Subject: Wearable lifting exoskeleton for our load-carrying experiments

Hello,

Our research group studies how people lift and carry. We need one wearable exoskeleton this year, with powered elbows and with legs that pass load to the floor. We will build it ourselves and change it between experiments, so it must come apart with ordinary tools.

The arms share a 15 kg payload, 7.5 kg each, hung from our 6 mm shackles. Each elbow should raise its share at 60 degrees a second from any position, over at least 90 degrees. A stopped load must stay put without air or current, and we must be able to let it down in that state. If a load comes off, the forearm must not fly up. While carrying, the frame and not the wearer's shoulder should take the load's moment. Otherwise the arms should swing 80 degrees forward. Fingers must be kept out of the elbow drives.

With a knee bent between 30 and 90 degrees, each leg should bear at least 100 N. A straight leg should carry the load by itself. For walking, the wearer must be able to switch the knee's help off. We work indoors on concrete, so please cushion the heel. Each foot must take 950 N on the ball.

It should fit hip-to-knee lengths of 380 to 450 mm, and knee heights of 480 to 525 mm above the shoe's sole, within 15 mm. It is worn over work shoes.

Worn with the arms hanging, it must pass an 800 mm doorway. It should weigh under 22 kg and separate into an upper and a lower half for transport.

The lab has 10 bar compressed air and mains sockets. A trailing air hose is acceptable, but a mains lead on the wearer is not. Sessions last three hours.

Regards,
The load-carriage group

The designer's answer:

**What the loads ask for**

- Elbow: the load eye sits 130 mm from the elbow. 7.5 kg × 9.81 × 0.130 m = 9.6 N m with the forearm level, which can happen at any elbow angle.
- Shoulder, locked 35° forward with the back upright and the forearm level: 73.6 N × (325 sin 35° + 130) mm = 23 N m. The arm's own 1.8 kg, about 145 mm ahead of the shoulder, brings this to 26 N m.
- Legs: payload and frame above the knees come to about 270 N. One straight leg must carry all of it.
- Foot: 950 N on the ball, or across the edge of a step.

**Decisions**

1. **Power the elbows only.** A driven knee giving 30 N m at a walking swing of about 350°/s would need 30 × 6.1 = 183 W. A spring supports a bent knee without power, so the battery feeds only valves.

2. **Use the lab's air at the elbow.** An electric drive would need 10 W at 10 rpm, which means a reduction near 300:1 from a 3,000 rpm motor, and a brake to hold the load. A bore 25 cylinder at 0.9 MPa gives 491 mm² × 0.9 = 442 N and holds on a closed valve.

3. **Turn the thrust with a rack and gear.** The 40-tooth, module 1.5 gear has a constant 30 mm radius. That gives 13.3 N m held and, at 85% efficiency, 11.3 N m lifting. The 110° range uses 57.6 mm of the 80 mm stroke. A lever with the same travel would be 35 mm long and fall to 20 mm at its ends, leaving 7.6 N m. One that used the whole stroke would be strong enough but stand 49 mm out from the elbow. Rack and gear are C45; the tooth root sees about 442/(15 × 1.5 × 0.39) = 50 MPa.

4. **Keep side load off the piston rod.** The teeth push the rack back with 442 × tan 20° = 161 N. A bronze slide takes this. A pin in a closed groove, between two polyurethane buffers, ends the travel before the piston bottoms.

5. **Hold the load on oil.** The load alone needs 9.6 N m/(30 mm × 491 mm²) = 0.65 MPa. Trapped air at that pressure would drive an unloaded forearm on toward its stop. So air pushes oil through a 34 cm³ converter; the elbow needs 57.6 × 491 = 28 cm³. A pilot check valve holds the oil, and its manual button lowers the load. Its 1.0 MPa relief corresponds to 14.7 N m, 1.5 times the load. Needles on the cylinder port set the speed.

6. **Lock the shoulder for carrying.** The shoulder stem turns 56° each way about a middle 35° forward. A 6 mm indexing pin locks it there. At the stem's 8 mm radius, 26 N m gives 3.3 kN, or 115 MPa in shear in a hardened pin.

7. **Build a ladder frame in two modules.** Two uprights join the shoulder tube and plug 80 mm into sockets on a hip hoop, with one M8 bolt each. The hoop is open in front. S235 tube, 28 mm outside, serves frame and legs, so the hip and shoulder bushes share one outside size. With 270 N at one hip, 235 mm ahead of the back, the hoop sees about 80 MPa beside the socket.

8. **Give the knee a gas spring behind it.** Two links of 250 and 245 mm carry a 550 N spring. Its effective lever is 55 mm at 60° and 74 mm at 90°, so the knee gets 30 and 40 N m. Support stays nearly constant because the knee's offset from the hip–ankle line grows as well. At the longest leg setting and 90° it is 40.5 N m/0.338 m = 120 N.

9. **Let the wearer disconnect the spring.** A permanent spring would oppose every step with that same 30 N m. The spring's rod therefore slides in a bronze guide and pushes only when a plunger pin shuts the bore. Drawn back, the pin leaves the rod free. The pin is worked with the knee straight, where the rod stands 1 mm clear.

10. **Stop the knee 5° past straight.** The pivot then lies about 20 mm behind the line from hip to ankle, so load presses the leg onto its stop.

11. **Adjust both leg tubes by cross bolt.** The thigh sets to 380, 405, 430 or 455 mm. At the longest, 58 mm of its spigot stay in the tube. The shank sets to 505, 480 or 455 mm. The spring links' pivots lie between the two sliding joints, so no setting changes them. The front chain reaches the heel, so its shin bar has a hole for each shank setting.

12. **Hinge two foot plates at the toe.** Sole and tread are 4 mm 6061-T6, with two 24 N/mm springs at the heel. On a step edge the sole is a 250 mm beam: 950 N gives up to 59 N m and about 150 MPa at the countersunk holes.

**Making one set**

- Frame and leg tubes: sawn or bent, drilled in jigs, TIG welded and painted.
- Knuckles: turned and milled. C45, but S355 where they are welded. The forks' pin holes are reamed for a sliding fit, at the knees after welding.
- Swivel bushes and pivot sleeves: bronze, turned. The long thigh bushes are hard-anodised aluminium to save weight.
- Flat pieces: laser cut, with bearing holes reamed afterwards. The knee links are S355, and their bosses are reamed after welding so that heat can't spoil the bores.
- Gears hobbed, racks toothed from sawn bar.
- Hand control and control cover: printed PA12, which needs no tool for one set. Gear guards: clear printed PETG.
- Harness: cut and sewn, with loaded ends looped round tubes.
- Bought: cylinders, gas springs, valves, converters, plungers, battery, switches, buckles, fasteners.

**Hoses and leads**

Two 6 mm hoses run to each cylinder in loops that allow the shoulder to move. Regulator, valves, converters, battery and board sit on the back plate. A coiled lead feeds a hand control with two hold-to-run rockers and a latching stop button.

**Assembly and service**

1. Weld the frame, legs, links and upper arms; ream the bosses and knee forks, then paint.
2. Build the feet, then pin up ankles, knees and hips.
3. Join the links and spring on the bench at free length. Fit them to a straight knee, and remove them the same way, so that the spring is unloaded.
4. Bolt the hips into the hoop.
5. Build the arms, closing each finished elbow with its guard.
6. Fit the back plate and arms, then lower the upper module into its sockets.
7. Sew on the harness, connect hoses, bleed the oil and test at low pressure first.

**Check against the brief**

| Target | Verdict |
|---|---|
| One unit | Met; the pieces can be made singly |
| 7.5 kg per arm, any elbow position | Met by calculation: 11.3 against about 10 N m, with the forearm's own weight |
| 6 mm shackle | Met: 7 mm eye |
| 90° elbow travel | Met: 110° |
| 60°/s | To be tested; set at the needles |
| Load holds without air or current, and can be let down | Provided; to be tested |
| Forearm doesn't fly up | To be tested; depends on well-bled oil |
| Frame takes the shoulder moment | Met when locked, at 35° only, with the back upright: 26 N m against 30 designed for. Leaning forward lowers the moment, leaning back raises it: 10° back gives 73.6 N × (325 sin 45° + 130) mm plus 3 N m for the arm, just under 30 N m, so the lock must be proof-loaded beyond that before use |
| 80° forward swing | Met: 91° |
| Fingers out of the drive | Partly met: guard and elbow plate cover the mesh, to be tested with a probe. Missed at the fold between forearm and upper arm, which stays open and can crush a finger; a bellows must cover it, and its folds and fixings have to be worked out for the 110° of travel. Missed also between the cylinder's nose nut and the rod nut, where the gap closes from 69 to 12 mm as the forearm goes down; a cover must keep fingers out there |
| 100 N per bent leg | Met by calculation: about 120 N at the worst setting, and 108 N once the gas spring has lost a tenth of its force and must be changed |
| Straight leg carries load | Partly met: downward, on the knee stop. On one foot the wearer must balance the frame sideways, since the hip moves freely: 270 N × 220 mm, and about 25 N × 440 mm for the lifted shank and foot, make 70 N m. If the load on the standing side comes off, 73.6 N × 108 mm more make it 78 N m. The hip swivel needs a stop or spring that takes this, and leg and hoop must be recalculated with it |
| Knee help can be switched off | Met, by hand with the knee straight |
| Heel cushion | Partly met: two 24 N/mm springs give about 16 mm, but their seats meet at 930 N, and wearer and load can put 950 N on one heel. Stiffer springs must be chosen |
| 950 N on the ball | To be tested: tread and hinge leaves are the doubtful pieces. Proof-load each foot before use |
| Leg fit within 15 mm | Met: within 12.5 mm. The ankle pin lies 22 mm above the tread, so the knee stands at 477, 502 or 527 mm; the thigh has 25 mm steps too |
| 800 mm doorway | Met: 712 mm across the cylinder clips |
| Under 22 kg | Estimated 17 kg, and up to 19.5 kg by adding up pieces; to be weighed |
| Two halves | Met: two M8 bolts |
| Comes apart with ordinary tools | Partly met: most joints are screwed, and the knuckle pins, which would need a press if they were tight, slide out once their clips are off. But the yoke must be unpicked. Belts and strap tails slide off the uprights' feet once the halves are parted and back plate and lead removed. Screw posts must replace the yoke's stitches, their number set by a pull test |
| Work shoes | To be tested: the foot strap lets out to a 280 mm arch |
| Three-hour session, no mains lead | Met: 1.8 Ah/0.45 A = 4 h |
| 10 bar supply | Met: regulated to 9.2 bar. A 6 or 7 bar line won't lift the full load |

**Trade-offs I accept**

- The knee clutch doesn't switch at each step. With it released, the wearer carries the load on a bent knee.
- Unworn and unloaded, engaged springs straighten the knees, so the frame needs support. A stand that holds it by the shoulder tube must be built, lest it fall on someone.
- The front shin and foot bars carry no load and add mass. Their shock cords must stretch to about 274 mm at the ankle's end of travel.
- The gear's two dowels may need hand fitting.
- The five board plugs are labelled and have 2, 3, 4, 5 and 6 poles, since a swap between equal ones could move the wrong arm. The valves' plugs therefore leave one pole empty on the right and three on the left.

**Open points, not yet in the model**

- Holding up its release: hip support, elbow bellows, piston rod cover, stiffer heel springs.
- Needed by first use: stand, yoke closure.

design.py (build123d, millimetres) builds the pieces and their assembly, and ends with product, the parts list, where each made piece names the folder of its shop programs. Its other words: bodies: what moves as one, the first standing still; joins: how the copies of a body hold; joints: a tree, each at 0 in the pose drawn; stops: copies that meet at the end of a range; loops: pins that close a linkage; couples: gears, screws, belts and cables; springs: their two ends; cables: drawn only; order: each copy with the way it comes from, and how far; show: about six seconds of the product at work; yearly: how many are made in a year; spec: the ratings, loads, sizes and flows of such a product; drives: what moves each axis; tools: tool points with their payload; balances: it walks, flies, swims or balances. Part 1 of 4:

FILE: design.py
"""Wearable lifting exoskeleton: a harness frame with two air-driven elbows, on two sprung, unpowered legs.

The wearer faces -x; the left side is -y. In every link's frame z runs up the link and the pins lie along y.
"""

import math
from collections import defaultdict
from functools import cache

from build123d import *


LEFT, RIGHT = -1, 1
HAND = {LEFT: "left", RIGHT: "right"}

# ---- Stance
HIP_HEIGHT, BACK_ROLL, BACK_PITCH = 863, 4, 20
LEG_YAW = {LEFT: -9, RIGHT: -11}
THIGH_LEAN = {LEFT: 18, RIGHT: 15}
ARM_SWING = {LEFT: -13, RIGHT: -13}
ARM_LIFT = {LEFT: 4, RIGHT: -4}
ELBOW_BEND = 35
HEEL_RISE = 9  # unworn, the heel springs hold the treads against their stops

# ---- Frame, measured from the middle between the hip pins
TUBE, TUBE_WALL, UPRIGHT_WALL = 28, 1.5, 1.2  # precision tube to EN 10305-3
HIP_Y, HOOP_BEND = 220, 70
SHOULDER_Y, FRAME_X, SHOULDER_Z = 320, 235, 415
UPRIGHT_Y, UPRIGHT_FOOT, COPE_EAR = 105, 24, 7
PLUG_HEAD, PLUG_LENGTH = 2, 11  # in the feet of the uprights
SOCKET_D, SOCKET_BORE, SOCKET_DEPTH = 32, 28.5, 80 + PLUG_HEAD  # the joint between the modules
SOCKET_FOOT, SOCKET_STOCK_BORE, SOCKET_LEAD, LOCK_Z, LOCK_HOLE = 2, 25, 0.8, 64, 8.5  # each socket stands astride the hoop
LOW_SCREW_Z, TOP_SCREW_Z, TOP_EARS_Y = 167, 345, 66  # screws of the back plate
PLATE_SCREWS_Z = (LOW_SCREW_Z, TOP_SCREW_Z)
SEAM_Y, SEAM_RING = 190, (28.2, 30, 3)
CRUSH_D, CRUSH_WALL, CRUSH_HOLE = 8, 1, 8.1  # sleeves that keep those screws from flattening the tubes

# ---- Knuckles and swivels, measured from the pin
KNUCKLE, NECK, COLLAR = 22, 28, 2
TUBE_END = NECK + COLLAR
PIN, PIN_PLAY, PRESS = 8, 0.04, 0.02
PIN_BUSH = 10  # wrapped plain bush 8 x 10 x 10
TONGUE, SLOT, ROOT, TIP = 10, 10.1, 14, 10
NOSE_START = 3  # the nose that ends a knuckle's range
HIP_OVER, ANKLE_UP, ANKLE_DOWN = 20, 35, 22
KNEE_OVER = 5  # the knee stops past centre, 20 behind the line from hip to ankle, so that a load holds the standing leg straight
PIN_HEAD, PIN_END, CLIP_GROOVE, E_CLIP = (12, 2), 3, (6, 0.75), (12, 0.7)  # every knuckle has a headed pin with a DIN 6799 clip
SPIGOT, SPIGOT_LENGTH, SPIGOT_BORE, SPIGOT_FLOOR = 24.7, 18, 21.5, 32
STEM, STEM_PLAY, STEM_END = 16, 0.05, 72
STOP_AT, STOP_PIN, STOP_PIN_LENGTH, STOP_SLOT = 62, 6, 24, 6.2  # a pin across the stem, in two slots of the bush
SWIVEL_BUSH, BUSH_WAIST, BUSH_WAIST_AT = 24.8, 19, (39, 55)
BUSH_END, BUSH_TAIL_BORE, BUSH_BOLT_AT, BUSH_BOLT_HOLE = 88, 20, 80, 6.1  # an M6 bolt through tube and bush, beyond the stem, holds and clocks the bush
HIP_TRAVEL, SHOULDER_TRAVEL, SWING_MIDDLE = 17, 56, 35  # each way from the middle
PLUNGER_AT, PLUNGER_THREAD, PLUNGER_PITCH, PLUNGER_PIN, PLUNGER_HOLE, PLUNGER_STROKE = 42, 10, 1, 6, 6.1, 7  # locks a shoulder at SWING_MIDDLE for carrying
SHORTER = (0, 25, 50)  # settings of the shank and of the shin bar; both stand at their longest
EXTENSION, EXTENSION_BOLT = 100, 20  # the ankle fork's spigot, and its bolt from the end of the shank tube
SHANK_END = TUBE_END + SHORTER[-1]
EXTENSION_HOLES = [SHANK_END + EXTENSION_BOLT - less for less in SHORTER]
ARM_SEAT, ARM_SEAT_FROM, ARM_SCREWS, ARM_SHANK = 4, 27, (40, 58), 68

# ---- Legs
THIGH, SHANK = 405, 505
THIGH_STEP, THIGH_SETTINGS, SPACER_PLAY = 25, 4, 0.4  # the thigh is set to 380, 405, 430 or 455, and stands one step out
THIGH_TOP, THIGH_HOLES = TUBE_END + THIGH_STEP, [BUSH_BOLT_AT + k * THIGH_STEP for k in range(THIGH_SETTINGS)]  # from the hip pin
THIGH_BUSH_END, THIGH_TAIL_BORE = THIGH_HOLES[-1] + BUSH_END - BUSH_BOLT_AT, 21  # 58 stay in the tube at the longest
THIGH_BORE = STEM + 0.03  # before its hard anodising
UPPER_PIVOT, SHIN_PIVOT, LOWER_PIVOT = 180, 80, 295  # from the knee
UPPER_LINK, LOWER_LINK, SHIN_BAR, FOOT_BAR = 250, 245, 425, 238
BAR, BAR_WIDTH, SHIN_WIDTH, BAR_END = 4, 30, 35, 14
SHIN_TOE, CORD_AT = 22, (38, 6)
RAIL_WIDTH, RAIL_HEIGHT, RAIL_END, RAIL_GROOVE, RAIL_GROOVE_DEPTH = 20, 10, 15, 12, 1.5
RAIL_PITCH, RAIL_SLOT = UPPER_PIVOT - SHIN_PIVOT, (76, 10)
RAIL_SEAT = math.sqrt(TUBE**2 - RAIL_GROOVE**2) / 2
RAIL_FACE = RAIL_SEAT + RAIL_HEIGHT
THIGH_CLAMPS, SHANK_CLAMPS = (96, 160), (186, 232)
JOURNAL, JOURNAL_PLAY, END_PLAY, FLANGE_D, THIN_FLANGE = 12, 0.05, 0.5, 16, 1.6
THICK_FLANGE = 2 * THIN_FLANGE + BAR
INNER_BARS, OUTER_BARS = RAIL_FACE + THIN_FLANGE, RAIL_FACE + THICK_FLANGE
BOSS_D, BOSS_LENGTH = 16, 15  # the knee links' bearings: the overhung spring tilts them with 7.5 N m, 18 MPa at their edges
GAS_FREE, GAS_STROKE, GAS_FORCE = 265, 90, 550
GAS_ON_UPPER, GAS_ON_LOWER, GAS_SPARE_HOLE = 180, 95, 65  # from the pin between the two links; a straight knee sets guide and post GAS_FREE apart
GAS_BOLT, GAS_EYE, GAS_EYE_THICK, GAS_POST = 6, 10, 5, 8
GAS_TUBE, GAS_ROD, GAS_TUBE_END, GAS_ROD_LENGTH = 18, 8, 137, 150
GAS_PLANE = OUTER_BARS + BAR + GAS_POST
GAS_AXIS = GAS_PLANE + GAS_EYE_THICK / 2
# The knee's clutch: the spring's rod slides in a guide that swivels on the upper link, and pushes only while a plunger's pin shuts the bore
GUIDE_WIDTH, GUIDE_MOUTH, GUIDE_HALF, GUIDE_TOP, GUIDE_BORE = 14, 16, 6, 10, 8.2  # mouth from the swivel's axis, faces from the rod's
GUIDE_STUB, GUIDE_BOSS_D, GUIDE_BOSS_LENGTH, GUIDE_WASHER = 10, 14, 12, (4.3, 12, 1)
CLUTCH_PLAY = 1  # between the rod's tip and the pin at a straight knee
CLUTCH_AT = CLUTCH_PLAY + PLUNGER_PIN / 2
SHIN_STRAP_AT, SHIN_STRAP_WIDTH, SHIN_STRAP_WOUND = 155, 20, 6  # from the knee; unworn it is wound on the tube

# ---- Feet, measured from the toe pin
FOOT_LENGTH, FOOT_WIDTH, FOOT_TOE, FOOT_OUTER, FOOT_PLATE, RUBBER = 300, 155, 8, 11, 4, 2
FOOT_MIDDLE = FOOT_WIDTH / 2 - FOOT_OUTER
LEAF, LEAF_WIDTH, LEAF_LENGTH, LEAF_CURL, LEAF_KNUCKLES, LEAF_PLAY = 2, FOOT_WIDTH, 30, 2.1, 4, 0.6
LEAF_HOLES = [(21, y) for y in (-60, -20, 20, 60)]
TOE_GAP = LEAF + LEAF_CURL
SOLE_TOP = RUBBER + FOOT_PLATE
TOE_Z = SOLE_TOP + TOE_GAP
ANKLE_X, LUG_HEIGHT, LUG_LENGTH, LUG_SCREWS = 260, 22, 44, 14
HEEL_X, HEEL_Z, BRACKET_WIDTH, BRACKET_REACH, BRACKET_BEND = 250, 33, 40, 40, 4
BRACKET_SCREWS = [(-12, -11), (12, -11), (0, 1)]
REST_X, REST_SLOPE, REST_WIDTH, REST_GAP = 150, 23, 20, 12
TREAD_STOP, TREAD_STOP_BORE, TREAD_STOP_LENGTH, TREAD_STOP_X = 12, 7, 21, 142  # a steel sleeve that laps the tread by 13
SPRING_X, SPRING_YS = 250, (45, 112)
SPRING_D, SPRING_WIRE, SPRING_COILS, SPRING_FREE = 35, 4, 3.5, 50  # 24 N/mm each; the pair bears 930 N before the seats meet
SEAT_D, SEAT_HEIGHT = 25, 15
HINGE_ROD, HINGE_ROD_D, HINGE_ROD_THREAD, HINGE_ROD_CHAMFER = 170, 4, 9, 0.4  # plain under the curls
FOOT_STRAP_X, SHOE_MIDDLE, SHOE_WIDTH, INSTEP, INSTEP_RADIUS = 190, 72, 104, 83, 36
FOOT_WEBBING, WEBBING_SLOT, WEBBING_BEND, WEBBING_LAP = (20, 1.5), (24, 5), 2, 1  # the strap runs through two slots and under the tread
HEEL_STRAP_END, HEEL_STRAP_Z, HEEL_STRAP_RADIUS = 284, 35, 42
TREAD_SPARE_HOLES = [(x, -130, 5) for x in (232, 280)]

# ---- Arms, measured down from the shoulder pin
UPPER_ARM, ARM_WIDTH, ARM_THICK, ARM_END = 325, 25, 5, 295
CUFF_LUGS, CUFF_LUG = (137, 209), (30, 6)
ELBOW_SCREWS = [(u, v) for u in (277, 289) for v in (-6, 6)]
MODULE, TEETH, FACE, BACKLASH = 1.5, 40, 15, 0.15
PITCH_RADIUS, TOOTH_PITCH = MODULE * TEETH / 2, math.pi * MODULE
HUB_D, HUB_LENGTH, HUB_BORE, DOWEL, DOWEL_RADIUS = 26, 8, 17, 5, 15
GEAR_POCKET, GEAR_POCKET_RADIUS, GEAR_POCKET_ARC, GEAR_POCKET_DEPTH = 15, 16.5, 70, 12  # two, under the forearm
ELBOW_RANGE = 110
FOREARM, FOREARM_THICK, HAND_AT, LOAD_EYE = 146, 5, 130, 7  # the eye takes a 6 mm shackle
ELBOW_PLATE = 6
FOREARM_EDGE = [(14, -11), (32, -11), (36, -19), (58, -19), (60, -11), (85, -11), (87, -19), (111, -19), (113, -11),
                (FOREARM, -11), (FOREARM, 12), (104, 12), (99, 2), (52, 2), (44, 14), (14, 14)]
FOREARM_LUG_HOLES = [(u, -14) for u in (42, 53, 93, 105)]
FOREARM_PLANE = ARM_SEAT + THIN_FLANGE
GEAR_PLANE = FOREARM_PLANE + FOREARM_THICK
CYLINDER_X, CYLINDER_Y, CYLINDER_TOP = PITCH_RADIUS + 9.5, GEAR_PLANE + FACE / 2, 80
BORE, BARREL, BARREL_LENGTH, CAP_D, CAP_LENGTH, ROD, ROD_THREAD = 25, 26.5, 106, 32, 22, 10, 20
PORTS = (10, 140)
CLIPS, CLIP_WIDTH, CLIP_SCREW_X, CLIP_SCREW_PITCH = (114, 196), 18, 13.5, 9
CLIP_BAND, CLIP_BAND_WIDTH, LINER_D, LINER_WIDTH = 1.5, 6, 32.4, 14
CYLINDER_BODY = 2 * CAP_LENGTH + BARREL_LENGTH
NOSE, NOSE_NUT = 22, (27, 8)  # M22 x 1.5 to ISO 6432
NOSE_LUG, NOSE_LUG_RING, NOSE_LUG_NOTCH, NOSE_LUG_FOOT = 8, 17, 2, (20, 10)  # welded to the upper arm; it takes the cylinder's thrust
NOSE_LUG_AT = CYLINDER_TOP + CYLINDER_BODY
RACK_TOP, RACK_LENGTH, RACK_HEIGHT = 281, 120, 18
ROD_NUT = (14, 5)
END_PIN, END_PIN_LENGTH, END_PIN_BELOW, GROOVE, GROOVE_DEPTH = 8, 20, 39, 8.6, 8  # the pin runs free in the rack's groove, between two buffers
SLIDE_AT, SLIDE_LENGTH, SLIDE_WIDTH, SLIDE_HEIGHT = 310, 44, 16, 22  # backs the rack where the tooth force crosses the rod's axis, 26 above the elbow
SLIDE_FOOT, SLIDE_LIP, SLIDE_PLAY, SLIDE_RELIEF, SLIDE_SCREWS = 6, 4.5, 0.05, (8.6, 1.3), [(-11, 1), (11, 1)]
GUARD_GAP, GUARD_WALL, GUARD_NIP = 1.5, 2, 21  # a clear guard round gear and mesh; its wedges end 21 each side of the pitch point
GUARD_SEAT, GUARD_TAB, GUARD_RECESS, GUARD_PLAY = 53, 28, 1, 0.3  # it sits on a tab at the elbow plate's rear edge
GUARD_LEG, GUARD_LEG_THICK, GUARD_SCREWS = 36, 4, (-9, 9)
WORKING_BAR, LOWERING_BAR, RELIEF_BAR = 9, 2.5, 10  # oil over the piston, air under it, and where the holding valve's relief opens
SUPPLY_BAR = WORKING_BAR + 0.2  # before the friction of the converter's piston
EFFICIENCY = 0.85  # after the friction of the seals, and of slide, teeth and sleeve with lithium grease NLGI 2

# ---- Hand control, x along it
POD_SIZE, POD_WALL, POD_ROUND, POD_AXIS = (100, 36, 30), 2, 4, 14
POD_ROCKERS, POD_GUARD, POD_GUARD_HEIGHT = [(2, s * 6.5) for s in HAND], (22, 26), 6  # the guard stands 2 higher than the rockers
POD_SCREWS, POD_BOSS, POD_BOSS_HEIGHT, POD_PILOT = [(x, y) for x in (-32, 32) for y in (-13, 13)], 7, 8, 2.2
POD_LID, POD_CLIP, POD_CLIP_ROOT, POD_CLIP_GAP, POD_CLIP_BARB = 2.5, (60, 16, 2.5), 30, 4.7, 0.8
POD_ON_BELT = 42  # along the right belt, from its upright
LEAD_D, LEAD_TIE_Z, COIL_RADIUS, COIL_PITCH, COIL_TURNS = 5, 310, 16, 10, 10  # the coiled lead pulls out to 1.2 m

# ---- Back plate and what it carries, as (to the right, up)
PLATE, PLATE_BEND = 3, 4
PLATE_X = FRAME_X - TUBE / 2 - PLATE
PLATE_HALF, EAR_Y, TAB_Y = 78, 115, 104
PLATE_EARS = [(LOW_SCREW_Z, 50, EAR_Y), (256, 16, TAB_Y), (TOP_SCREW_Z, 30, EAR_Y)]  # middle, width, reach; the first two keep the belt's loop between them
PLATE_TOP, YOKE_NOTCH = SHOULDER_Z + 10, (55, 394)
PANEL_Y, PANEL_Z, PANEL_DEPTH, SWITCH_DEPTH = 88, (197, 243), 76, 61
MAIN_SWITCH_Z, CHARGE_SOCKET_Z = 211, 233
VALVES, VALVE_SCREWS = {LEFT: (-58, 160), RIGHT: (50, 160)}, [(-9, -25), (9, 25)]
VALVE_PORTS, VALVE_TOP, HOSE_HEIGHT = [(-7, -9), (7, -9), (0, 10)], 30, 36
CONVERTERS, CONVERTER_SCREWS, CONVERTER_FOOT = {LEFT: (-42, 57), RIGHT: (34, 57)}, [(-22, 0), (22, 0)], (52, 14, 3)
CONVERTER_D, CONVERTER_BARREL, CONVERTER_LENGTH, CONVERTER_CAP, CONVERTER_TOP = 36, 35, 76, 15, 37
CONVERTER_PORT = (CONVERTER_LENGTH - CONVERTER_CAP) / 2  # air above the middle, oil below
HOLDING_VALVE_D, HOLDING_VALVE_TOP = 17, 24
REGULATOR, REGULATOR_SCREWS = (-4, 112), [(-28, 0), (28, 0)]
BOX_AT, BOX_SIZE, BOX_WALL = (0, 330), (156, 76, 24), 2
BOX_SCREWS = [(x, y) for x in (-50, 13) for y in (-43, 43)]
BATTERY_AT, BATTERY_SIZE, BATTERY_PLAY = (-38.9, 330), (73, 70.6, 19.8), 0.6
VOLTS = 12.8  # four LiFePO4 cells
BATTERY_PAD = (40, 50, 3)  # the cover presses it to 2.2
BOARD_AT, BOARD_SIZE, BOARD_THICK, STANDOFF = (47, 330), (54, 54), 1.6, 8
BOARD_HOLES = [(x, y) for x in (-24, 24) for y in (-22.5, 22.5)]
PLATE_WINDOWS = [((0, 252), (120, 50)), ((REGULATOR[0], 175), (66, 76)), (BOARD_AT, (34, 34))]
# JST XH side-entry sockets: reference, poles (all different, so that no plug can be swapped), middle of the pin row on the board, the way the mouth faces
SOCKETS = [("J1", 2, (-18, 0), 180), ("J2", 3, (15.5, -18), 270), ("J3", 5, (0, 18), 90), ("J4", 6, (-11.75, -18), 270), ("J5", 4, (3.75, -18), 270)]
SOCKET_REACH, SOCKET_AXIS = 12, 3.5

# ---- Harness
PAD_WALL, PAD_AXIS, PAD_CLOTH = 10, 27, 1.5  # the dome's axis lies behind the pad's back
PAD_FOOT, PAD_ARCS = 12, [(135, 33), (80, 71), (650, -10), (150, -26), (70, 70)]  # radius and turn: lumbar roll, waist, shoulder roll
BAND_Z, BAND_WEBBING, BAND_BITE = 268, (38, 2), 0.2
BAND_START, BAND_RISE, BAND_TAIL = 15, 3, 110  # its ends lap in a buckle behind the frame
# A strap is (width, thickness, folds, last run); a fold is (run before it, angle, inside radius, skew of its line).
STRAPS = {
    "shoulder_strap_left": (55, 5, [(15, -58, 47, 7), (54, -38, 111, 8), (83, -8, 150, 0)], 70),
    "shoulder_strap_right": (55, 5, [(12, -73, 25, 0), (90, -16, 125, -20), (106, -4, 150, 0)], 85),
    "carry_handle": (20, 2, [(30, 65, 7, 0), (14, -65, 22, 0), (2.5, -135, 20, 0), (10, 45, 7, 0), (1.5, -100, 16, 0)], 2),  # each end is box-stitched over 30
}
STRAP_SEAMS, SEAM_FURROW = {f"shoulder_strap_{hand}": (-20, 20) for hand in HAND.values()}, (1, 0.25)  # the stitching of the bound edges
YOKE_WIDTH, YOKE_THICK, YOKE_FRONT, YOKE_BEND = 104, 2, 180, 2
# Belt halves and tails end in loops round the uprights, lapped and box-stitched over 1.5 widths
BELT_Z, LOOP_LAP, LOOP_THROAT, LOOP_BEND, PLY_GAP = 220, 1.5, 60, 4, 0.5
# Each half of the belt runs round the bar of its buckle half and back: (folds, run to the bar, spare beyond the last fold)
BELT_WEBBING, BUCKLE_BAR, BELT_EYE = (50, 2), 4, 25
BELTS = {LEFT: ([(133, -109, 16, 45), (95, -61, 43, 11), (86, 35, 40, 31)], 80, 76),
         RIGHT: ([(126, -167, 11, -36), (260, -27, 30, -4), (67, 37, 40, -13)], 45, 60)}
BELT_KEEPERS, BELT_EYELETS = [(4, 30), (5, 26)], [(3, 45, s * 13, 4) for s in HAND]  # on the left half: which run, and how far along it
# A tail's folds below its shoulder strap; its spare length lies up the strap, under two ladder locks
TAILS_BELOW = {LEFT: [(10, 70, 14, -40), (63, -198, 12, 22)], RIGHT: [(79, -172, 9, -26)]}
TAIL_WIDTH, TAIL_THICK, TAIL_LEAD, LOCK_SETBACK = 25, 1.5, 15, 26
TAIL_BEND = 9  # the last fold before its loop
STRAP_START, STRAP_SPLAY = (192, 17), {LEFT: 58, RIGHT: 39}

# ---- Standard parts: head diameter and height, or across flats and height, by thread
CAP_HEAD = {3: (5.5, 3), 8: (13, 8)}
BUTTON_HEAD = {3: (5.7, 1.65), 4: (7.6, 2.2), 5: (9.5, 2.75), 6: (10.5, 3.3)}
HEX_HEAD = {6: (10, 4), 8: (13, 5.3)}
KEY = {3: 2, 4: 2.5, 5: 3, 6: 4, 8: 6}
WASHER = {5: (5.3, 10, 1), 6: (6.4, 12, 1.6), 8: (8.4, 16, 1.6)}
LOCKNUT = {4: (7, 3.2, 5), 6: (10, 5.2, 7), 8: (13, 6.8, 9.2)}
THIN_NUT = {8: (13, 4), 12: (18, 6)}
CLINCH_HOLE, STANDOFF_HOLE = 6.4, 4.2

ON_TOP, BELOW = (Align.CENTER, Align.CENTER, Align.MIN), (Align.CENTER, Align.CENTER, Align.MAX)
X, Y, Z = Vector(1, 0, 0), Vector(0, 1, 0), Vector(0, 0, 1)


def sin(degrees):
    return math.sin(math.radians(degrees))


def cos(degrees):
    return math.cos(math.radians(degrees))


def point(frame, *xyz):
    return (frame * Pos(*xyz)).position


def way(frame, direction):
    return point(frame, *direction) - frame.position


def axis(frame, at, z, x=None):
    """A place in the frame, its z along the given direction."""
    return frame * Plane(origin=at, z_dir=z, x_dir=x).location


def turned(start, end, about):
    return math.degrees(math.atan2(start.cross(end).dot(about), start.dot(end)))


def third_corner(a, to_a, b, to_b, turn):
    """Where two bars meet that are pinned at a and b, in a plane of constant y."""
    span = b - a
    along = (to_a**2 - to_b**2 + span.length**2) / (2 * span.length)
    return a + span.normalized() * along + span.normalized().cross(Y) * turn * math.sqrt(to_a**2 - along**2)


def rod_overrun(bend):
    """With the gas spring fully out, how far its rod's tip runs past the clutch pin's flank at this bend of the knee."""
    upper, lower = Z * UPPER_PIVOT, Vector(sin(bend), 0, -cos(bend)) * LOWER_PIVOT
    apex = third_corner(upper, UPPER_LINK, lower, LOWER_LINK, 1)
    return round(GAS_FREE - CLUTCH_PLAY - ((upper - apex).normalized() * GAS_ON_UPPER - (lower - apex).normalized() * GAS_ON_LOWER).length, 1)


def swivel_play(travel):
    """How far a stem turns each way until its pin meets the ends of the slots."""
    return travel + math.degrees((STOP_SLOT - STOP_PIN) / STOP_PIN_LENGTH)


FOLD = 2 * math.degrees(math.atan(KNUCKLE / 2 / ROOT))  # the least angle between the two bodies of a knuckle
SPRING_RADIUS = SPRING_X * cos(HEEL_RISE / 2) - TOE_GAP * sin(HEEL_RISE / 2)
SPRING_FITTED = round(2 * (TOE_GAP + (SPRING_RADIUS - SPRING_D / 2) * sin(HEEL_RISE / 2)) / cos(HEEL_RISE / 2) - 0.05, 1)
HEEL_LOWEST = 2 * math.degrees(math.atan((SEAT_HEIGHT - TOE_GAP) / (SPRING_X - SEAT_D / 2 + 1)))
RACK_PER_DEGREE = math.radians(PITCH_RADIUS)
RACK_FIRST_GAP = (UPPER_ARM - RACK_TOP + (90 + ELBOW_BEND) * RACK_PER_DEGREE) % TOOTH_PITCH
RACK_GAPS = [RACK_FIRST_GAP + k * TOOTH_PITCH for k in range(-1, 26) if -2 < RACK_FIRST_GAP + k * TOOTH_PITCH < RACK_LENGTH + 2]
END_PIN_AT, BUFFER_REACH = UPPER_ARM + END_PIN_BELOW - RACK_TOP, (END_PIN + GROOVE) / 2
GROOVE_ENDS = (END_PIN_AT - (ELBOW_RANGE - ELBOW_BEND) * RACK_PER_DEGREE - BUFFER_REACH, END_PIN_AT + ELBOW_BEND * RACK_PER_DEGREE + BUFFER_REACH)


# ======== Frame

def drilled(holes):
    """Cutters for holes given as (mouth, direction, diameter, depth)."""
    return [Solid.make_cylinder(d / 2, depth, Plane(origin=at, z_dir=along)) for at, along, d, depth in holes]


def cross_hole(z, toward, d, across=TUBE):
    """A hole right through a tube or a stem that lies along z."""
    return (toward * (across / 2) + Z * z, -toward, d, across)


SHOULDER_TUBE = 2 * (SHOULDER_Y - TUBE_END)
PLUNGER_WAY = Vector(cos(SWING_MIDDLE), sin(SWING_MIDDLE), 0)  # backward and down


def from_both_ends(at):
    """The two places along the shoulder tube that lie so far from the shoulder pins."""
    return at - TUBE_END, SHOULDER_TUBE - at + TUBE_END


UPRIGHT = SHOULDER_Z - COPE_EAR - UPRIGHT_FOOT
TUBES = {
    "shoulder_tube": (SHOULDER_TUBE, [*(cross_hole(z, PLUNGER_WAY, BUSH_BOLT_HOLE) for z in from_both_ends(BUSH_BOLT_AT)),
                                      *((*cross_hole(z, PLUNGER_WAY, PLUNGER_THREAD + 0.2)[:3], TUBE / 4) for z in from_both_ends(PLUNGER_AT)),
                                      *(cross_hole(SHOULDER_TUBE / 2 + s * TOP_EARS_Y, X, CRUSH_HOLE) for s in HAND)]),
    "upright": (UPRIGHT, [cross_hole(LOCK_Z - UPRIGHT_FOOT, Y, LOCK_HOLE), *(cross_hole(z - UPRIGHT_FOOT, X, CRUSH_HOLE) for z in PLATE_SCREWS_Z)]),
    "thigh_tube": (THIGH - TUBE_END - THIGH_TOP, [cross_hole(THIGH - TUBE_END - THIGH_HOLES[1], X, BUSH_BOLT_HOLE), *(cross_hole(z - TUBE_END, Y, 8.4) for z in (SHIN_PIVOT, UPPER_PIVOT))]),
    "shank_tube": (SHANK - TUBE_END - SHANK_END, [cross_hole(EXTENSION_BOLT, X, 6.2), cross_hole(SHANK - SHANK_END - LOWER_PIVOT, Y, 8.4)]),
}


def drilled_tube(name, wall=TUBE_WALL):
    length, holes = TUBES[name]
    with BuildPart() as part:
        with BuildSketch():
            Circle(TUBE / 2)
            Circle(TUBE / 2 - wall, mode=Mode.SUBTRACT)
        extrude(amount=length)
        add(drilled(holes), mode=Mode.SUBTRACT)
    return part.part


def make_shoulder_tube():
    return drilled_tube("shoulder_tube")


def make_thigh_tube():
    return drilled_tube("thigh_tube")


def make_shank_tube():
    return drilled_tube("shank_tube")


def make_upright():
    with BuildPart() as part:
        add(drilled_tube("upright", UPRIGHT_WALL))
        with Locations((0, 0, UPRIGHT + COPE_EAR)):  # coped to the shoulder tube
            Cylinder(TUBE / 2, 2 * TUBE, rotation=(90, 0, 0), mode=Mode.SUBTRACT)
    return part.part


def make_crush_sleeve():
    return make_ring(CRUSH_D - 2 * CRUSH_WALL, CRUSH_D, TUBE)


def make_seam_ring():
    return make_ring(*SEAM_RING)


HOOP_HOLES = [(Vector(BUSH_BOLT_AT, s * (HIP_Y + TUBE / 2), 0), -Y * s, BUSH_BOLT_HOLE, TUBE) for s in HAND]


def make_hip_hoop():
    with BuildPart() as part:
        with BuildLine():
            FilletPolyline((TUBE_END, -HIP_Y), (FRAME_X, -HIP_Y), (FRAME_X, HIP_Y), (TUBE_END, HIP_Y), radius=HOOP_BEND)
        with BuildSketch(Plane.YZ.offset(TUBE_END)), Locations((-HIP_Y, 0)):
            Circle(TUBE / 2)
            Circle(TUBE / 2 - TUBE_WALL, mode=Mode.SUBTRACT)
        sweep()
        add(drilled(HOOP_HOLES), mode=Mode.SUBTRACT)
    return part.part


SOCKET_LENGTH = UPRIGHT_FOOT - PLUG_HEAD + SOCKET_DEPTH - SOCKET_FOOT
SOCKET_LOCK = cross_hole(LOCK_Z - SOCKET_FOOT, Y, LOCK_HOLE, SOCKET_D)


def make_module_socket():
    with BuildPart() as part:
        Cylinder(SOCKET_D / 2, SOCKET_LENGTH, align=ON_TOP)
        with Locations((0, 0, SOCKET_LENGTH)):
            CounterBoreHole(SOCKET_STOCK_BORE / 2, SOCKET_BORE / 2, SOCKET_DEPTH)
        chamfer(part.edges().filter_by(GeomType.CIRCLE).group_by(Axis.Z)[-1].sort_by(SortBy.RADIUS)[0], SOCKET_LEAD)
        with Locations((0, 0, -SOCKET_FOOT)):  # the saddle wraps the upper half of the hip hoop
            Cylinder(TUBE / 2, 2 * SOCKET_D, rotation=(90, 0, 0), mode=Mode.SUBTRACT)
        add(drilled([SOCKET_LOCK]), mode=Mode.SUBTRACT)
    return part.part


# ======== Knuckles: the pin lies along y, the body runs up z

def lead_in(d, end, size=0.8):
    return [(d / 2, end - size), (d / 2 - size, end)]


TAILS = {  # (radius, z) from the neck to the end that goes into the tube
    "swivel": [(KNUCKLE / 2, NECK), ((STEM - STEM_PLAY) / 2, NECK), *lead_in(STEM - STEM_PLAY, STEM_END)],
    "welded": [(KNUCKLE / 2, NECK), (TUBE / 2, NECK), (TUBE / 2, TUBE_END), (SPIGOT / 2, TUBE_END), *lead_in(SPIGOT, TUBE_END + SPIGOT_LENGTH)],
    "sliding": [(KNUCKLE / 2, NECK), (TUBE / 2, NECK), (TUBE / 2, TUBE_END), (SPIGOT / 2, TUBE_END), *lead_in(SPIGOT, TUBE_END + EXTENSION)],
    "plain": lead_in(KNUCKLE, ARM_SHANK),
}
FORK_NOSE = math.sqrt((KNUCKLE / 2) ** 2 - TIP**2)
HOLLOW_TAILS = ("welded", "sliding")


def tail_end(tail):
    """From the rim of the tail's end to the axis: flat, or bored out to save weight."""
    end = TAILS[tail][-1][1]
    return [(SPIGOT_BORE / 2, end), (SPIGOT_BORE / 2, SPIGOT_FLOOR), (0, SPIGOT_FLOOR)] if tail in HOLLOW_TAILS else [(0, end)]


def fork(tail):
    with BuildPart() as part:
        with BuildSketch(Plane.XZ):
            with BuildLine():
                RadiusArc((FORK_NOSE, -TIP), (KNUCKLE / 2, 0), -KNUCKLE / 2)
                Polyline((KNUCKLE / 2, 0), *TAILS[tail], *tail_end(tail), (0, -TIP), (FORK_NOSE, -TIP))
            make_face()
        revolve(axis=Axis.Z)
        with Locations((0, 0, ROOT)):
            Box(2 * KNUCKLE, SLOT, 2 * KNUCKLE, align=BELOW, mode=Mode.SUBTRACT)
        Cylinder((PIN + PIN_PLAY) / 2, 2 * KNUCKLE, rotation=(90, 0, 0), mode=Mode.SUBTRACT)
    return part.part


def nose_outline(over):
    """A tongue's tip from the side: round where the fork folds past it, with a nose that lands on the slot's floor."""
    heel, toe = (Vector(-x, -ROOT).rotate(Axis.Z, -over) for x in (NOSE_START, KNUCKLE / 2 + 5))
    flank = Vector(KNUCKLE / 2 + 1, ROOT / 2)
    touch = [p.normalized().rotate(Axis.Z, turn * math.degrees(math.acos(TIP / p.length))) * TIP for p, turn in ((flank, -1), (heel, 1))]
    with BuildSketch() as outline:
        with BuildLine():
            RadiusArc(touch[0], touch[1], TIP)
            Polyline(touch[1], heel, toe, (toe.X, ROOT), (flank.X, ROOT), flank, touch[0])
        make_face()
    return outline.sketch


def tongue(tail, over=0):
    with BuildPart() as part:
        with BuildSketch(Plane.XZ):
            Polygon((0, -ROOT), (KNUCKLE / 2, -ROOT), *TAILS[tail], *tail_end(tail), align=None)
        revolve(axis=Axis.Z)
        with BuildSketch(Plane.XZ):
            Rectangle(2 * KNUCKLE, 2 * KNUCKLE, align=(Align.CENTER, Align.MAX))
            Rectangle(2 * KNUCKLE, ROOT)
            add(nose_outline(over), mode=Mode.SUBTRACT)
        extrude(amount=KNUCKLE, both=True, mode=Mode.SUBTRACT)
        with Locations(*((0, s * (TONGUE + KNUCKLE) / 2, ROOT) for s in HAND)):
            Box(2 * KNUCKLE, KNUCKLE, 2 * KNUCKLE, align=BELOW, mode=Mode.SUBTRACT)
        Cylinder(PIN_BUSH / 2, 2 * KNUCKLE, rotation=(90, 0, 0), mode=Mode.SUBTRACT)
    return part.part


FORK_STOP_HOLE, TONGUE_STOP_HOLE = (cross_hole(STOP_AT, toward, STOP_PIN - PRESS, STEM) for toward in (Y, X))
FORK_LOCK_HOLE = cross_hole(PLUNGER_AT, Y, PLUNGER_HOLE, STEM)  # idle at the hips


def make_swivel_fork():
    with BuildPart() as part:
        add(fork("swivel"))
        add(drilled([FORK_STOP_HOLE, FORK_LOCK_HOLE]), mode=Mode.SUBTRACT)
    return part.part


def make_knee_fork():
    return fork("welded")


ANKLE_FORK_HOLES = [(Vector(SPIGOT / 2, 0, z), -X, 6.2, SPIGOT) for z in EXTENSION_HOLES]


def make_ankle_fork():
    with BuildPart() as part:
        add(fork("sliding"))
        add(drilled(ANKLE_FORK_HOLES), mode=Mode.SUBTRACT)
    return part.part


def make_hip_tongue():
    with BuildPart() as part:
        add(tongue("swivel", HIP_OVER))
        add(drilled([TONGUE_STOP_HOLE]), mode=Mode.SUBTRACT)
    return part.part


def make_knee_tongue():
    return tongue("welded", KNEE_OVER)


ARM_SHANK_HOLES = [(Vector(-ARM_SEAT, 0, z), X, 6, KNUCKLE) for z in ARM_SCREWS]


def make_shoulder_tongue():
    with BuildPart() as part:
        add(tongue("plain"))
        with Locations((-ARM_SEAT, 0, ARM_SEAT_FROM)):  # seat of the upper arm
            Box(KNUCKLE, 2 * KNUCKLE, ARM_SHANK, align=(Align.MAX, Align.CENTER, Align.MIN), mode=Mode.SUBTRACT)
        add(drilled(ARM_SHANK_HOLES), mode=Mode.SUBTRACT)
    return part.part


SWIVEL_BUSH_OUTSIDE = [(TUBE / 2, NECK), (TUBE / 2, TUBE_END), (SWIVEL_BUSH / 2, TUBE_END), *lead_in(SWIVEL_BUSH, BUSH_END)]
BUSH_TAIL = STEM_END + 1
BUSH_BOLT = cross_hole(BUSH_BOLT_AT, X, BUSH_BOLT_HOLE, SWIVEL_BUSH)
PLUNGER_SEAT = (Vector(SWIVEL_BUSH / 2, 0, PLUNGER_AT), -X, PLUNGER_THREAD, SWIVEL_BUSH / 2 - PLUNGER_PIN)
HIP_SLOT = round(STEM * sin(HIP_TRAVEL), 1)  # between the centres of its ends
SHOULDER_SLOT_FLOOR = round(STEM / 2 * cos(SHOULDER_TRAVEL) + 0.3, 1)


def slot_ends(travel):
    """Two holes across the bush, in which the stop pin lies at the ends of its travel."""
    return [cross_hole(STOP_AT, X.rotate(Axis.Z, s * travel), STOP_SLOT, SWIVEL_BUSH) for s in HAND]


def swivel_bush(travel):
    with BuildPart() as part:
        with BuildSketch(Plane.XZ):
            Polygon(*SWIVEL_BUSH_OUTSIDE, (BUSH_TAIL_BORE / 2, BUSH_END), (BUSH_TAIL_BORE / 2, BUSH_TAIL), (STEM / 2, BUSH_TAIL),
                    (STEM / 2, NECK + 0.5), (STEM / 2 + 0.5, NECK), align=None)
        revolve(axis=Axis.Z)
        add(drilled([*slot_ends(travel), BUSH_BOLT]), mode=Mode.SUBTRACT)
    return part.part


def hip_slot():
    with BuildSketch(Plane.YZ) as slot, Locations((0, STOP_AT)):
        SlotCenterToCenter(HIP_SLOT, STOP_SLOT)
    return slot.sketch


def make_hip_bush():
    with BuildPart() as part:
        add(swivel_bush(HIP_TRAVEL))
        with BuildSketch(Plane.XZ), Locations((BUSH_WAIST / 2, BUSH_WAIST_AT[0])):  # between the two seats
            Rectangle(TUBE, BUSH_WAIST_AT[1] - BUSH_WAIST_AT[0], align=Align.MIN)
        revolve(axis=Axis.Z, mode=Mode.SUBTRACT)
        extrude(hip_slot(), amount=TUBE, both=True, mode=Mode.SUBTRACT)
    return part.part


THIGH_BUSH_OUTSIDE = [(TUBE / 2, NECK), (TUBE / 2, TUBE_END), (SPIGOT / 2, TUBE_END), *lead_in(SPIGOT, THIGH_BUSH_END)]
THIGH_BUSH_HOLES = [*slot_ends(HIP_TRAVEL), *(cross_hole(z, X, BUSH_BOLT_HOLE, SPIGOT) for z in THIGH_HOLES)]


def make_thigh_bush():
    """The hip's twist bearing, with a long spigot that slides in the thigh tube and has a bolt hole for each setting."""
    with BuildPart() as part:
        with BuildSketch(Plane.XZ):
            Polygon(*THIGH_BUSH_OUTSIDE, (THIGH_TAIL_BORE / 2, THIGH_BUSH_END), (THIGH_TAIL_BORE / 2, BUSH_TAIL), (THIGH_BORE / 2, BUSH_TAIL),
                    (THIGH_BORE / 2, NECK + 0.5), (THIGH_BORE / 2 + 0.5, NECK), align=None)
        revolve(axis=Axis.Z)
        add(drilled(THIGH_BUSH_HOLES), mode=Mode.SUBTRACT)
        extrude(hip_slot(), amount=TUBE, both=True, mode=Mode.SUBTRACT)
    return part.part


def make_thigh_spacer():
    """It covers the step of the spigot that stands out of the thigh tube; the bolt carries the load."""
    return make_ring(TUBE - 2 * TUBE_WALL, TUBE, THIGH_STEP - SPACER_PLAY)


def make_shoulder_bush():
    with BuildPart() as part:
        add(swivel_bush(SHOULDER_TRAVEL))
        with Locations(*((s * (SHOULDER_SLOT_FLOOR + TUBE / 2), 0, STOP_AT) for s in HAND)):
            Box(TUBE, TUBE, STOP_SLOT, mode=Mode.SUBTRACT)
        add(drilled([PLUNGER_SEAT]), mode=Mode.SUBTRACT)
    return part.part


# ======== Leg linkage

def plate(outline, thickness, cut=(), drilled=(), reamed=(), tapped=()):
    """A flat piece from its outline, with holes given as (x, y, diameter)."""
    with BuildPart() as part:
        with BuildSketch():
            add(outline)
            for x, y, d in (*cut, *drilled, *reamed, *tapped):
                with Locations((x, y)):
                    Circle(d / 2, mode=Mode.SUBTRACT)
        extrude(amount=thickness)
    return part.part


def rounded(corners, radius):
    with BuildSketch() as outline:
        Polygon(*corners, align=None)
        fillet(outline.vertices(), radius)
    return outline.sketch


def bar_outline(length):
    return rounded([(-BAR_END, -BAR_WIDTH / 2), (length + BAR_END, -BAR_WIDTH / 2), (length + BAR_END, BAR_WIDTH / 2), (-BAR_END, BAR_WIDTH / 2)], 2)


SHIN_RUN = math.sqrt(SHIN_BAR**2 - SHIN_TOE**2)
BOSS_SEAT = BOSS_D + 0.2
UPPER_LINK_HOLES = {"cut": [(0, 0, BOSS_SEAT), (UPPER_LINK, 0, BOSS_SEAT), (GAS_ON_UPPER, 0, GUIDE_BOSS_D + 0.2)]}
LOWER_LINK_HOLES = {"cut": [(LOWER_LINK, 0, BOSS_SEAT)], "drilled": [(0, 0, 8.2), *((at, 0, GAS_BOLT + 0.2) for at in (GAS_SPARE_HOLE, GAS_ON_LOWER))]}
SHIN_BAR_HOLES = {"cut": [(SHIN_RUN - 2, -9, 5), (SHIN_RUN - 12, 4, 5)], "reamed": [(0, 0, JOURNAL)],
                  "drilled": [(SHIN_RUN, SHIN_TOE, 8.2), *((SHIN_BAR - less, 0, 8.2) for less in SHORTER[1:])]}  # a hole for the corner pin at each setting
FOOT_BAR_HOLES = {"cut": [(*CORD_AT, 7)], "reamed": [(0, 0, JOURNAL), (FOOT_BAR, 0, JOURNAL)]}


def make_upper_link():
    return plate(bar_outline(UPPER_LINK), BAR, **UPPER_LINK_HOLES)


def make_lower_link():
    return plate(bar_outline(LOWER_LINK), BAR, **LOWER_LINK_HOLES)


def make_link_boss():
    return make_ring(JOURNAL, BOSS_D, BOSS_LENGTH)


def make_guide_boss():
    return make_ring(GUIDE_STUB, GUIDE_BOSS_D, GUIDE_BOSS_LENGTH)


GUIDE_END, GUIDE_STEP = -GUIDE_HALF - GUIDE_BOSS_LENGTH - END_PLAY, CLUTCH_AT - GUIDE_WIDTH / 2
GUIDE_ROD_HOLE = (-X * GUIDE_MOUTH, X, GUIDE_BORE, GUIDE_MOUTH + CLUTCH_AT + GUIDE_WIDTH / 2)
GUIDE_SCREW_HOLE = (Z * GUIDE_END, Z, 4, 8.5)
CLUTCH_SEAT = (Vector(CLUTCH_AT, 0, GUIDE_TOP), -Z, PLUNGER_THREAD, 7.5)
CLUTCH_CORE = (*CLUTCH_SEAT[:2], PLUNGER_THREAD - PLUNGER_PITCH, GUIDE_TOP + 0.4)


def guide_outline():
    with BuildSketch() as outline:
        with Locations((CLUTCH_AT, 0)):
            Circle(GUIDE_WIDTH / 2)
            Rectangle(GUIDE_MOUTH + CLUTCH_AT, GUIDE_WIDTH, align=(Align.MAX, Align.CENTER))
        fillet(outline.vertices().group_by(Axis.X)[0], 4)
    return outline.sketch


def make_spring_guide():
    """x along the gas spring's rod, z outward; the stub turns in the upper link's boss."""
    with BuildPart() as part:
        extrude(guide_outline(), amount=GUIDE_TOP)
        extrude(guide_outline(), amount=-GUIDE_HALF)
        with Locations((GUIDE_STEP, 0, GUIDE_HALF)):
            Box(GUIDE_MOUTH, GUIDE_WIDTH, GUIDE_TOP, align=(Align.MAX, Align.CENTER, Align.MIN), mode=Mode.SUBTRACT)
        Cylinder((GUIDE_STUB - JOURNAL_PLAY) / 2, -GUIDE_END, align=BELOW)
        chamfer(part.edges().group_by(Axis.Z)[0], 0.5)
        add(drilled([GUIDE_ROD_HOLE, CLUTCH_CORE, CLUTCH_SEAT, GUIDE_SCREW_HOLE]), mode=Mode.SUBTRACT)
    return part.part


def make_foot_bar():
    return plate(bar_outline(FOOT_BAR), BAR, **FOOT_BAR_HOLES)


def shin_bar_outline():
    half, toe = SHIN_WIDTH / 2, SHIN_TOE + BAR_END
    return rounded([(-BAR_END, -half), (SHIN_RUN + 4, -half), (SHIN_RUN + 15, toe), (SHIN_RUN - 10, toe), (SHIN_RUN - 16, half), (-BAR_END, half)], 2)


def make_shin_bar():
    return plate(shin_bar_outline(), BAR, **SHIN_BAR_HOLES)


RAIL_HOLES = [(s * RAIL_PITCH / 2, 0, 8) for s in HAND]


def make_pivot_rail():
    with BuildPart() as part:
        Box(RAIL_PITCH + 2 * RAIL_END, RAIL_WIDTH, RAIL_HEIGHT, align=ON_TOP)
        Box(RAIL_PITCH + 2 * RAIL_END, RAIL_GROOVE, RAIL_GROOVE_DEPTH, align=ON_TOP, mode=Mode.SUBTRACT)  # its edges ride on the tube
        with BuildSketch():
            SlotOverall(*RAIL_SLOT)
        extrude(amount=RAIL_HEIGHT, mode=Mode.SUBTRACT)
        with Locations(*((x, y, RAIL_HEIGHT) for x, y, d in RAIL_HOLES)):
            Hole(4)
    return part.part


SLEEVES = {  # flange diameter and height, journal diameter and length, bore
    "short_sleeve": (FLANGE_D, THIN_FLANGE, JOURNAL - JOURNAL_PLAY, BAR + END_PLAY, 8.2),
    "long_sleeve": (FLANGE_D, THICK_FLANGE, JOURNAL - JOURNAL_PLAY, BAR + END_PLAY, 8.2),
    "boss_sleeve": (FLANGE_D, THIN_FLANGE, JOURNAL - JOURNAL_PLAY, BOSS_LENGTH + END_PLAY, 8.2),
    "short_spring_post": (FLANGE_D, GAS_POST, GAS_EYE, GAS_EYE_THICK + END_PLAY, GAS_BOLT + 0.1),
    "elbow_sleeve": (FLANGE_D, THIN_FLANGE, JOURNAL - JOURNAL_PLAY, FOREARM_THICK + FACE + END_PLAY, 8.2),
}


def sleeve_outside(name):
    flange_d, flange, journal, length, bore = SLEEVES[name]
    return [(flange_d / 2, 0), (flange_d / 2, flange), (journal / 2, flange), *lead_in(journal, flange + length, 0.3)]


def make_sleeve(name):
    """A bronze sleeve that its bolt clamps; the bar turns on it between the flange and a washer."""
    outside, bore = sleeve_outside(name), SLEEVES[name][4]
    with BuildPart() as part:
        with BuildSketch(Plane.XZ):
            Polygon((bore / 2, 0), *outside, (bore / 2, outside[-1][1]), align=None)
        revolve(axis=Axis.Z)
    return part.part

# ======== Feet: x from the toe pin to the heel, y toward the outer edge of a right foot

def foot_outline(side=RIGHT):
    inner, heel = FOOT_OUTER - FOOT_WIDTH, FOOT_LENGTH - FOOT_TOE
    return rounded([(x, side * y) for x, y in [(-FOOT_TOE, inner), (heel, inner), (heel, FOOT_OUTER), (-FOOT_TOE, FOOT_OUTER)][::side]], 3)


FOOT_TAPPED = [*((x, y - FOOT_MIDDLE, 4) for x, y in LEAF_HOLES), *((SPRING_X, -y, 4) for y in SPRING_YS)]
SOLE_COUNTERSUNK = [(at + x, y, 4.5) for at in (HEEL_X, REST_X) for x, y in BRACKET_SCREWS]
LUG_SCREW_HOLES = [(ANKLE_X + s * LUG_SCREWS, 0, 6.6) for s in HAND]
TREAD_HOLES = {"cut": [*LUG_SCREW_HOLES, *TREAD_SPARE_HOLES], "tapped": FOOT_TAPPED}
COUNTERSINK = 9


def make_sole_plate(side):
    """On the edge of a step it is a beam between toe hinge and heel springs: 59 N m and 145 MPa under wearer and load."""
    with BuildPart() as part:
        add(plate(foot_outline(side), FOOT_PLATE, tapped=[(x, side * y, d) for x, y, d in FOOT_TAPPED]))
        with Locations(*(Location((x, side * y, 0), (180, 0, 0)) for x, y, d in SOLE_COUNTERSUNK)):
            CounterSinkHole(4.5 / 2, COUNTERSINK / 2, counter_sink_angle=90)
    return part.part


def tread_outline():
    with BuildSketch() as outline:
        add(foot_outline())
        with Locations(*((FOOT_STRAP_X, s * (SHOE_WIDTH / 2 - WEBBING_BEND + WEBBING_SLOT[1] / 2) - SHOE_MIDDLE) for s in HAND)):
            RectangleRounded(*WEBBING_SLOT, 1.5, mode=Mode.SUBTRACT)
    return outline.sketch


def make_tread_plate():
    return plate(tread_outline(), FOOT_PLATE, **TREAD_HOLES)


def make_rubber_sole():
    return plate(foot_outline(), RUBBER)


LEAF_FINGER = LEAF_WIDTH / LEAF_KNUCKLES
LEAF_FINGERS = [(k * LEAF_FINGER - LEAF_WIDTH / 2 + LEAF_PLAY / 2, (k + 1) * LEAF_FINGER - LEAF_WIDTH / 2 - LEAF_PLAY / 2) for k in range(0, LEAF_KNUCKLES, 2)]
LEAF_BACK, CURL_ANGLE = 6, 270


def leaf_outline(curl=0):
    with BuildSketch() as outline:
        with Locations((LEAF_BACK, 0)):
            Rectangle(LEAF_LENGTH - LEAF_BACK, LEAF_WIDTH - LEAF_PLAY, align=(Align.MIN, Align.CENTER))
        for low, high in LEAF_FINGERS:
            with Locations((-curl, low)):
                Rectangle(LEAF_BACK + curl, high - low, align=Align.MIN)
    return outline.sketch


def make_hinge_leaf():
    """Half of the toe hinge; the other half is the same leaf turned over. The pin lies along y."""
    with BuildPart() as part:
        with BuildSketch(Plane.XY.offset(-TOE_GAP)):
            add(leaf_outline())
            with Locations(*LEAF_HOLES):
                Circle(4.5 / 2, mode=Mode.SUBTRACT)
        extrude(amount=LEAF)
        revolve(part.faces().filter_by(Axis.X).group_by(Axis.X)[0], Axis.Y, CURL_ANGLE)
    return part.part


def make_hinge_rod():
    with BuildPart() as part:
        Cylinder(HINGE_ROD_D / 2, HINGE_ROD, align=BELOW)
        chamfer(part.edges().filter_by(GeomType.CIRCLE), HINGE_ROD_CHAMFER)
    return part.part


LUG_HOLES = [(Vector(s * LUG_SCREWS, -LUG_HEIGHT, TONGUE / 2), Y, 6, 12) for s in HAND]


def lug_outline():
    """Its two sloping shoulders meet the floor of the ankle fork at the ends of the ankle's range."""
    up = [Vector(-x, ROOT).rotate(Axis.Z, ANKLE_UP) for x in (NOSE_START, KNUCKLE / 2 + 1)]
    down = [Vector(x, ROOT).rotate(Axis.Z, -ANKLE_DOWN) for x in (KNUCKLE / 2 + 1, NOSE_START)]
    return rounded([(-LUG_LENGTH / 2, -LUG_HEIGHT), (LUG_LENGTH / 2, -LUG_HEIGHT), *down, *up], 1)


def make_ankle_lug():
    with BuildPart() as part:
        add(plate(lug_outline(), TONGUE, reamed=[(0, 0, PIN_BUSH)]))
        add(drilled(LUG_HOLES), mode=Mode.SUBTRACT)
    return part.part


BRACKET_KNEE = BAR + BRACKET_BEND  # from the outer face, or from the underside, to the end of the bend
BRACKET_TOP = HEEL_Z - SOLE_TOP + BAR_END
REST_TIP = Vector(HEEL_X - REST_X, HEEL_Z - SOLE_TOP) + Vector(CORD_AT[0] + REST_GAP - FOOT_BAR, 0).rotate(Axis.Z, -REST_SLOPE)
TREAD_STOP_AT = Vector(TREAD_STOP_X, TOE_GAP + FOOT_PLATE + TREAD_STOP / 2).rotate(Axis.Z, HEEL_RISE) + Vector(-REST_X, TOE_GAP)


def heel_bracket_web():
    half = BRACKET_WIDTH / 2
    return [(-half, BRACKET_KNEE), (half, BRACKET_KNEE), (half, BRACKET_TOP - 8), (half - 8, BRACKET_TOP), (8 - half, BRACKET_TOP), (-half, BRACKET_TOP - 8)]


def squat_rest_web():
    """A fender that keeps the shoe out of the folding bars in a squat, and carries the tread's stop. Corner pin and cord pass its tip and put no load on it."""
    half = BRACKET_WIDTH / 2
    tip = [REST_TIP + Vector(0, s * REST_WIDTH / 2).rotate(Axis.Z, -REST_SLOPE) for s in (1, -1)]
    return [(-half, BRACKET_KNEE), (half, BRACKET_KNEE), (half, 24), (0, 54), *((p.X, p.Y) for p in tip), (-half, 34)]


HEEL_WEB_HOLES = [(0, HEEL_Z - SOLE_TOP, 8)]
REST_WEB_HOLES = [(TREAD_STOP_AT.X, TREAD_STOP_AT.Y, 6)]
REST_CORD = (10, 18, 7)


def foot_angle(web, holes):
    """An angle that is screwed to the sole; its web stands in line with the pivot rails."""
    with BuildPart() as part:
        with BuildSketch():
            with Locations((0, RAIL_FACE - BRACKET_KNEE)):
                Rectangle(BRACKET_WIDTH, BRACKET_REACH - BRACKET_KNEE, align=(Align.CENTER, Align.MAX))
            with Locations(*BRACKET_SCREWS):
                Circle(4 / 2, mode=Mode.SUBTRACT)
        extrude(amount=BAR)
        revolve(part.faces().sort_by(Axis.Y)[-1], Axis((0, RAIL_FACE - BRACKET_KNEE, BRACKET_KNEE), X), 90)
        with BuildSketch(Plane.XZ.offset(-RAIL_FACE)):
            Polygon(*web, align=None)
            for x, y, d in holes:
                with Locations((x, y)):
                    Circle(d / 2, mode=Mode.SUBTRACT)
        extrude(amount=BAR)
    return part.part


def make_heel_bracket():
    return foot_angle(heel_bracket_web(), HEEL_WEB_HOLES)


def make_squat_rest(side):
    with BuildPart() as part:
        add(foot_angle(squat_rest_web(), [*REST_WEB_HOLES, REST_CORD]))
        if side == LEFT:
            mirror(about=Plane.XZ, mode=Mode.REPLACE)
    return part.part


def make_stop_sleeve():
    return make_ring(TREAD_STOP_BORE, TREAD_STOP, TREAD_STOP_LENGTH)


SEAT_FLOOR, SEAT_POCKET, SEAT_HOLE, SEAT_LEAD = 4, 9, 4.5, 1


def make_spring_seat():
    with BuildPart() as part:
        Cylinder(SEAT_D / 2, SEAT_HEIGHT, align=ON_TOP)
        chamfer(part.edges().group_by(Axis.Z)[-1], SEAT_LEAD)
        with Locations((0, 0, SEAT_HEIGHT)):
            CounterBoreHole(SEAT_HOLE / 2, SEAT_POCKET / 2, SEAT_HEIGHT - SEAT_FLOOR)
    return part.part


def make_heel_spring():
    with BuildPart() as part:
        Cylinder(SPRING_D / 2, SPRING_FITTED, align=ON_TOP)
        Cylinder(SPRING_D / 2 - SPRING_WIRE, SPRING_FITTED, align=ON_TOP, mode=Mode.SUBTRACT)
    return part.part


# ======== Arms: x down the arm, y backward

CLIP_SCREWS = [(at + s * CLIP_SCREW_PITCH / 2, CLIP_SCREW_X) for at in CLIPS for s in HAND]
UPPER_ARM_HOLES = {"drilled": [*((u, 0, 6.3) for u in ARM_SCREWS), *((u, v, 4.3) for u, v in ELBOW_SCREWS),
                               *((u + s * 7, -ARM_WIDTH / 2, 4.3) for u in CUFF_LUGS for s in HAND)],
                   "tapped": [(u, v, 4) for u, v in CLIP_SCREWS]}


def upper_arm_outline():
    with BuildSketch() as outline:
        with Locations((ARM_SCREWS[0], 0)):
            Circle(ARM_WIDTH / 2)
            Rectangle(ARM_END - ARM_SCREWS[0], ARM_WIDTH, align=(Align.MIN, Align.CENTER))
        with Locations(*((u, -ARM_WIDTH / 2) for u in CUFF_LUGS)):  # lugs for an arm cuff
            RectangleRounded(CUFF_LUG[0], 2 * CUFF_LUG[1], 3)
        with Locations(*((u, ARM_WIDTH / 2) for u in CLIPS)):  # lugs for the cylinder's clips
            RectangleRounded(CLIP_WIDTH + 2, 2 * CUFF_LUG[1], 3)
        with Locations((NOSE_LUG_AT + NOSE_LUG / 2, ARM_WIDTH / 2)):  # locates the cylinder's lug
            Rectangle(NOSE_LUG + 0.2, 2 * NOSE_LUG_NOTCH, mode=Mode.SUBTRACT)
    return outline.sketch


def make_upper_arm():
    return plate(upper_arm_outline(), ARM_THICK, **UPPER_ARM_HOLES)


CYLINDER_LUG_HOLES = [(CYLINDER_X, CYLINDER_Y, NOSE + 0.2)]


def cylinder_lug_outline():
    """Seen along the arm, x backward and y outward: a ring round the cylinder's nose, and a foot on the inner face of the upper arm."""
    edge, (length, depth) = ARM_WIDTH / 2 - NOSE_LUG_NOTCH, NOSE_LUG_FOOT
    under, over = (Vector(CYLINDER_X, CYLINDER_Y) + Vector(NOSE_LUG_RING, 0).rotate(Axis.Z, turn) for turn in (-70, 140))
    with BuildSketch() as outline:
        Polygon((edge - length, ARM_SEAT), (edge - length, ARM_SEAT - depth / 2), (edge, ARM_SEAT - depth), under, over,
                (edge, ARM_SEAT + ARM_THICK + 3), (edge, ARM_SEAT), align=None)
        with Locations((CYLINDER_X, CYLINDER_Y)):
            Circle(NOSE_LUG_RING)
    return outline.sketch


def make_cylinder_lug():
    return plate(cylinder_lug_outline(), NOSE_LUG, CYLINDER_LUG_HOLES)


SLIDE_SCREW_HOLES = [(SLIDE_AT - UPPER_ARM + u, CYLINDER_X + v, 4.5) for u, v in SLIDE_SCREWS]
ELBOW_PLATE_HOLES = {"drilled": [(0, 0, 8.1), *SLIDE_SCREW_HOLES], "reamed": [(END_PIN_BELOW, CYLINDER_X, END_PIN - PRESS)],
                     "tapped": [(u - UPPER_ARM, v, 4) for u, v in ELBOW_SCREWS]}


def elbow_plate_outline():
    """A web, which shuts the mesh toward the wearer, joins the arm's end to a strip behind the rack; that carries slide, end pin and guard."""
    half, top = ARM_WIDTH / 2, ELBOW_SCREWS[0][0] - UPPER_ARM - 7
    near, far, high, low = CYLINDER_X - 7, CYLINDER_X + 9, SLIDE_SCREW_HOLES[0][0] - 8, END_PIN_BELOW + 10
    with BuildSketch() as outline:
        add(rounded([(top, -half), (14, -half), (14, half), (GUARD_NIP, near - 2), (low, near - 2), (low, far), (high, far), (high, near),
                     (-GUARD_NIP, near), (-half, half), (top, half)], 4))
        with Locations((0, GUARD_SEAT)):
            RectangleRounded(GUARD_TAB, GUARD_SEAT - CYLINDER_X, 1, align=(Align.CENTER, Align.MAX))
    return outline.sketch


GUARD_THREADS = [(Vector(u, GUARD_SEAT, ELBOW_PLATE / 2), -Y, 3, 5) for u in GUARD_SCREWS]


def make_elbow_plate():
    with BuildPart() as part:
        add(plate(elbow_plate_outline(), ELBOW_PLATE, **ELBOW_PLATE_HOLES))
        add(drilled(GUARD_THREADS), mode=Mode.SUBTRACT)
    return part.part


FOREARM_DOWELS = [(s * DOWEL_RADIUS, 0, DOWEL - PRESS) for s in HAND]
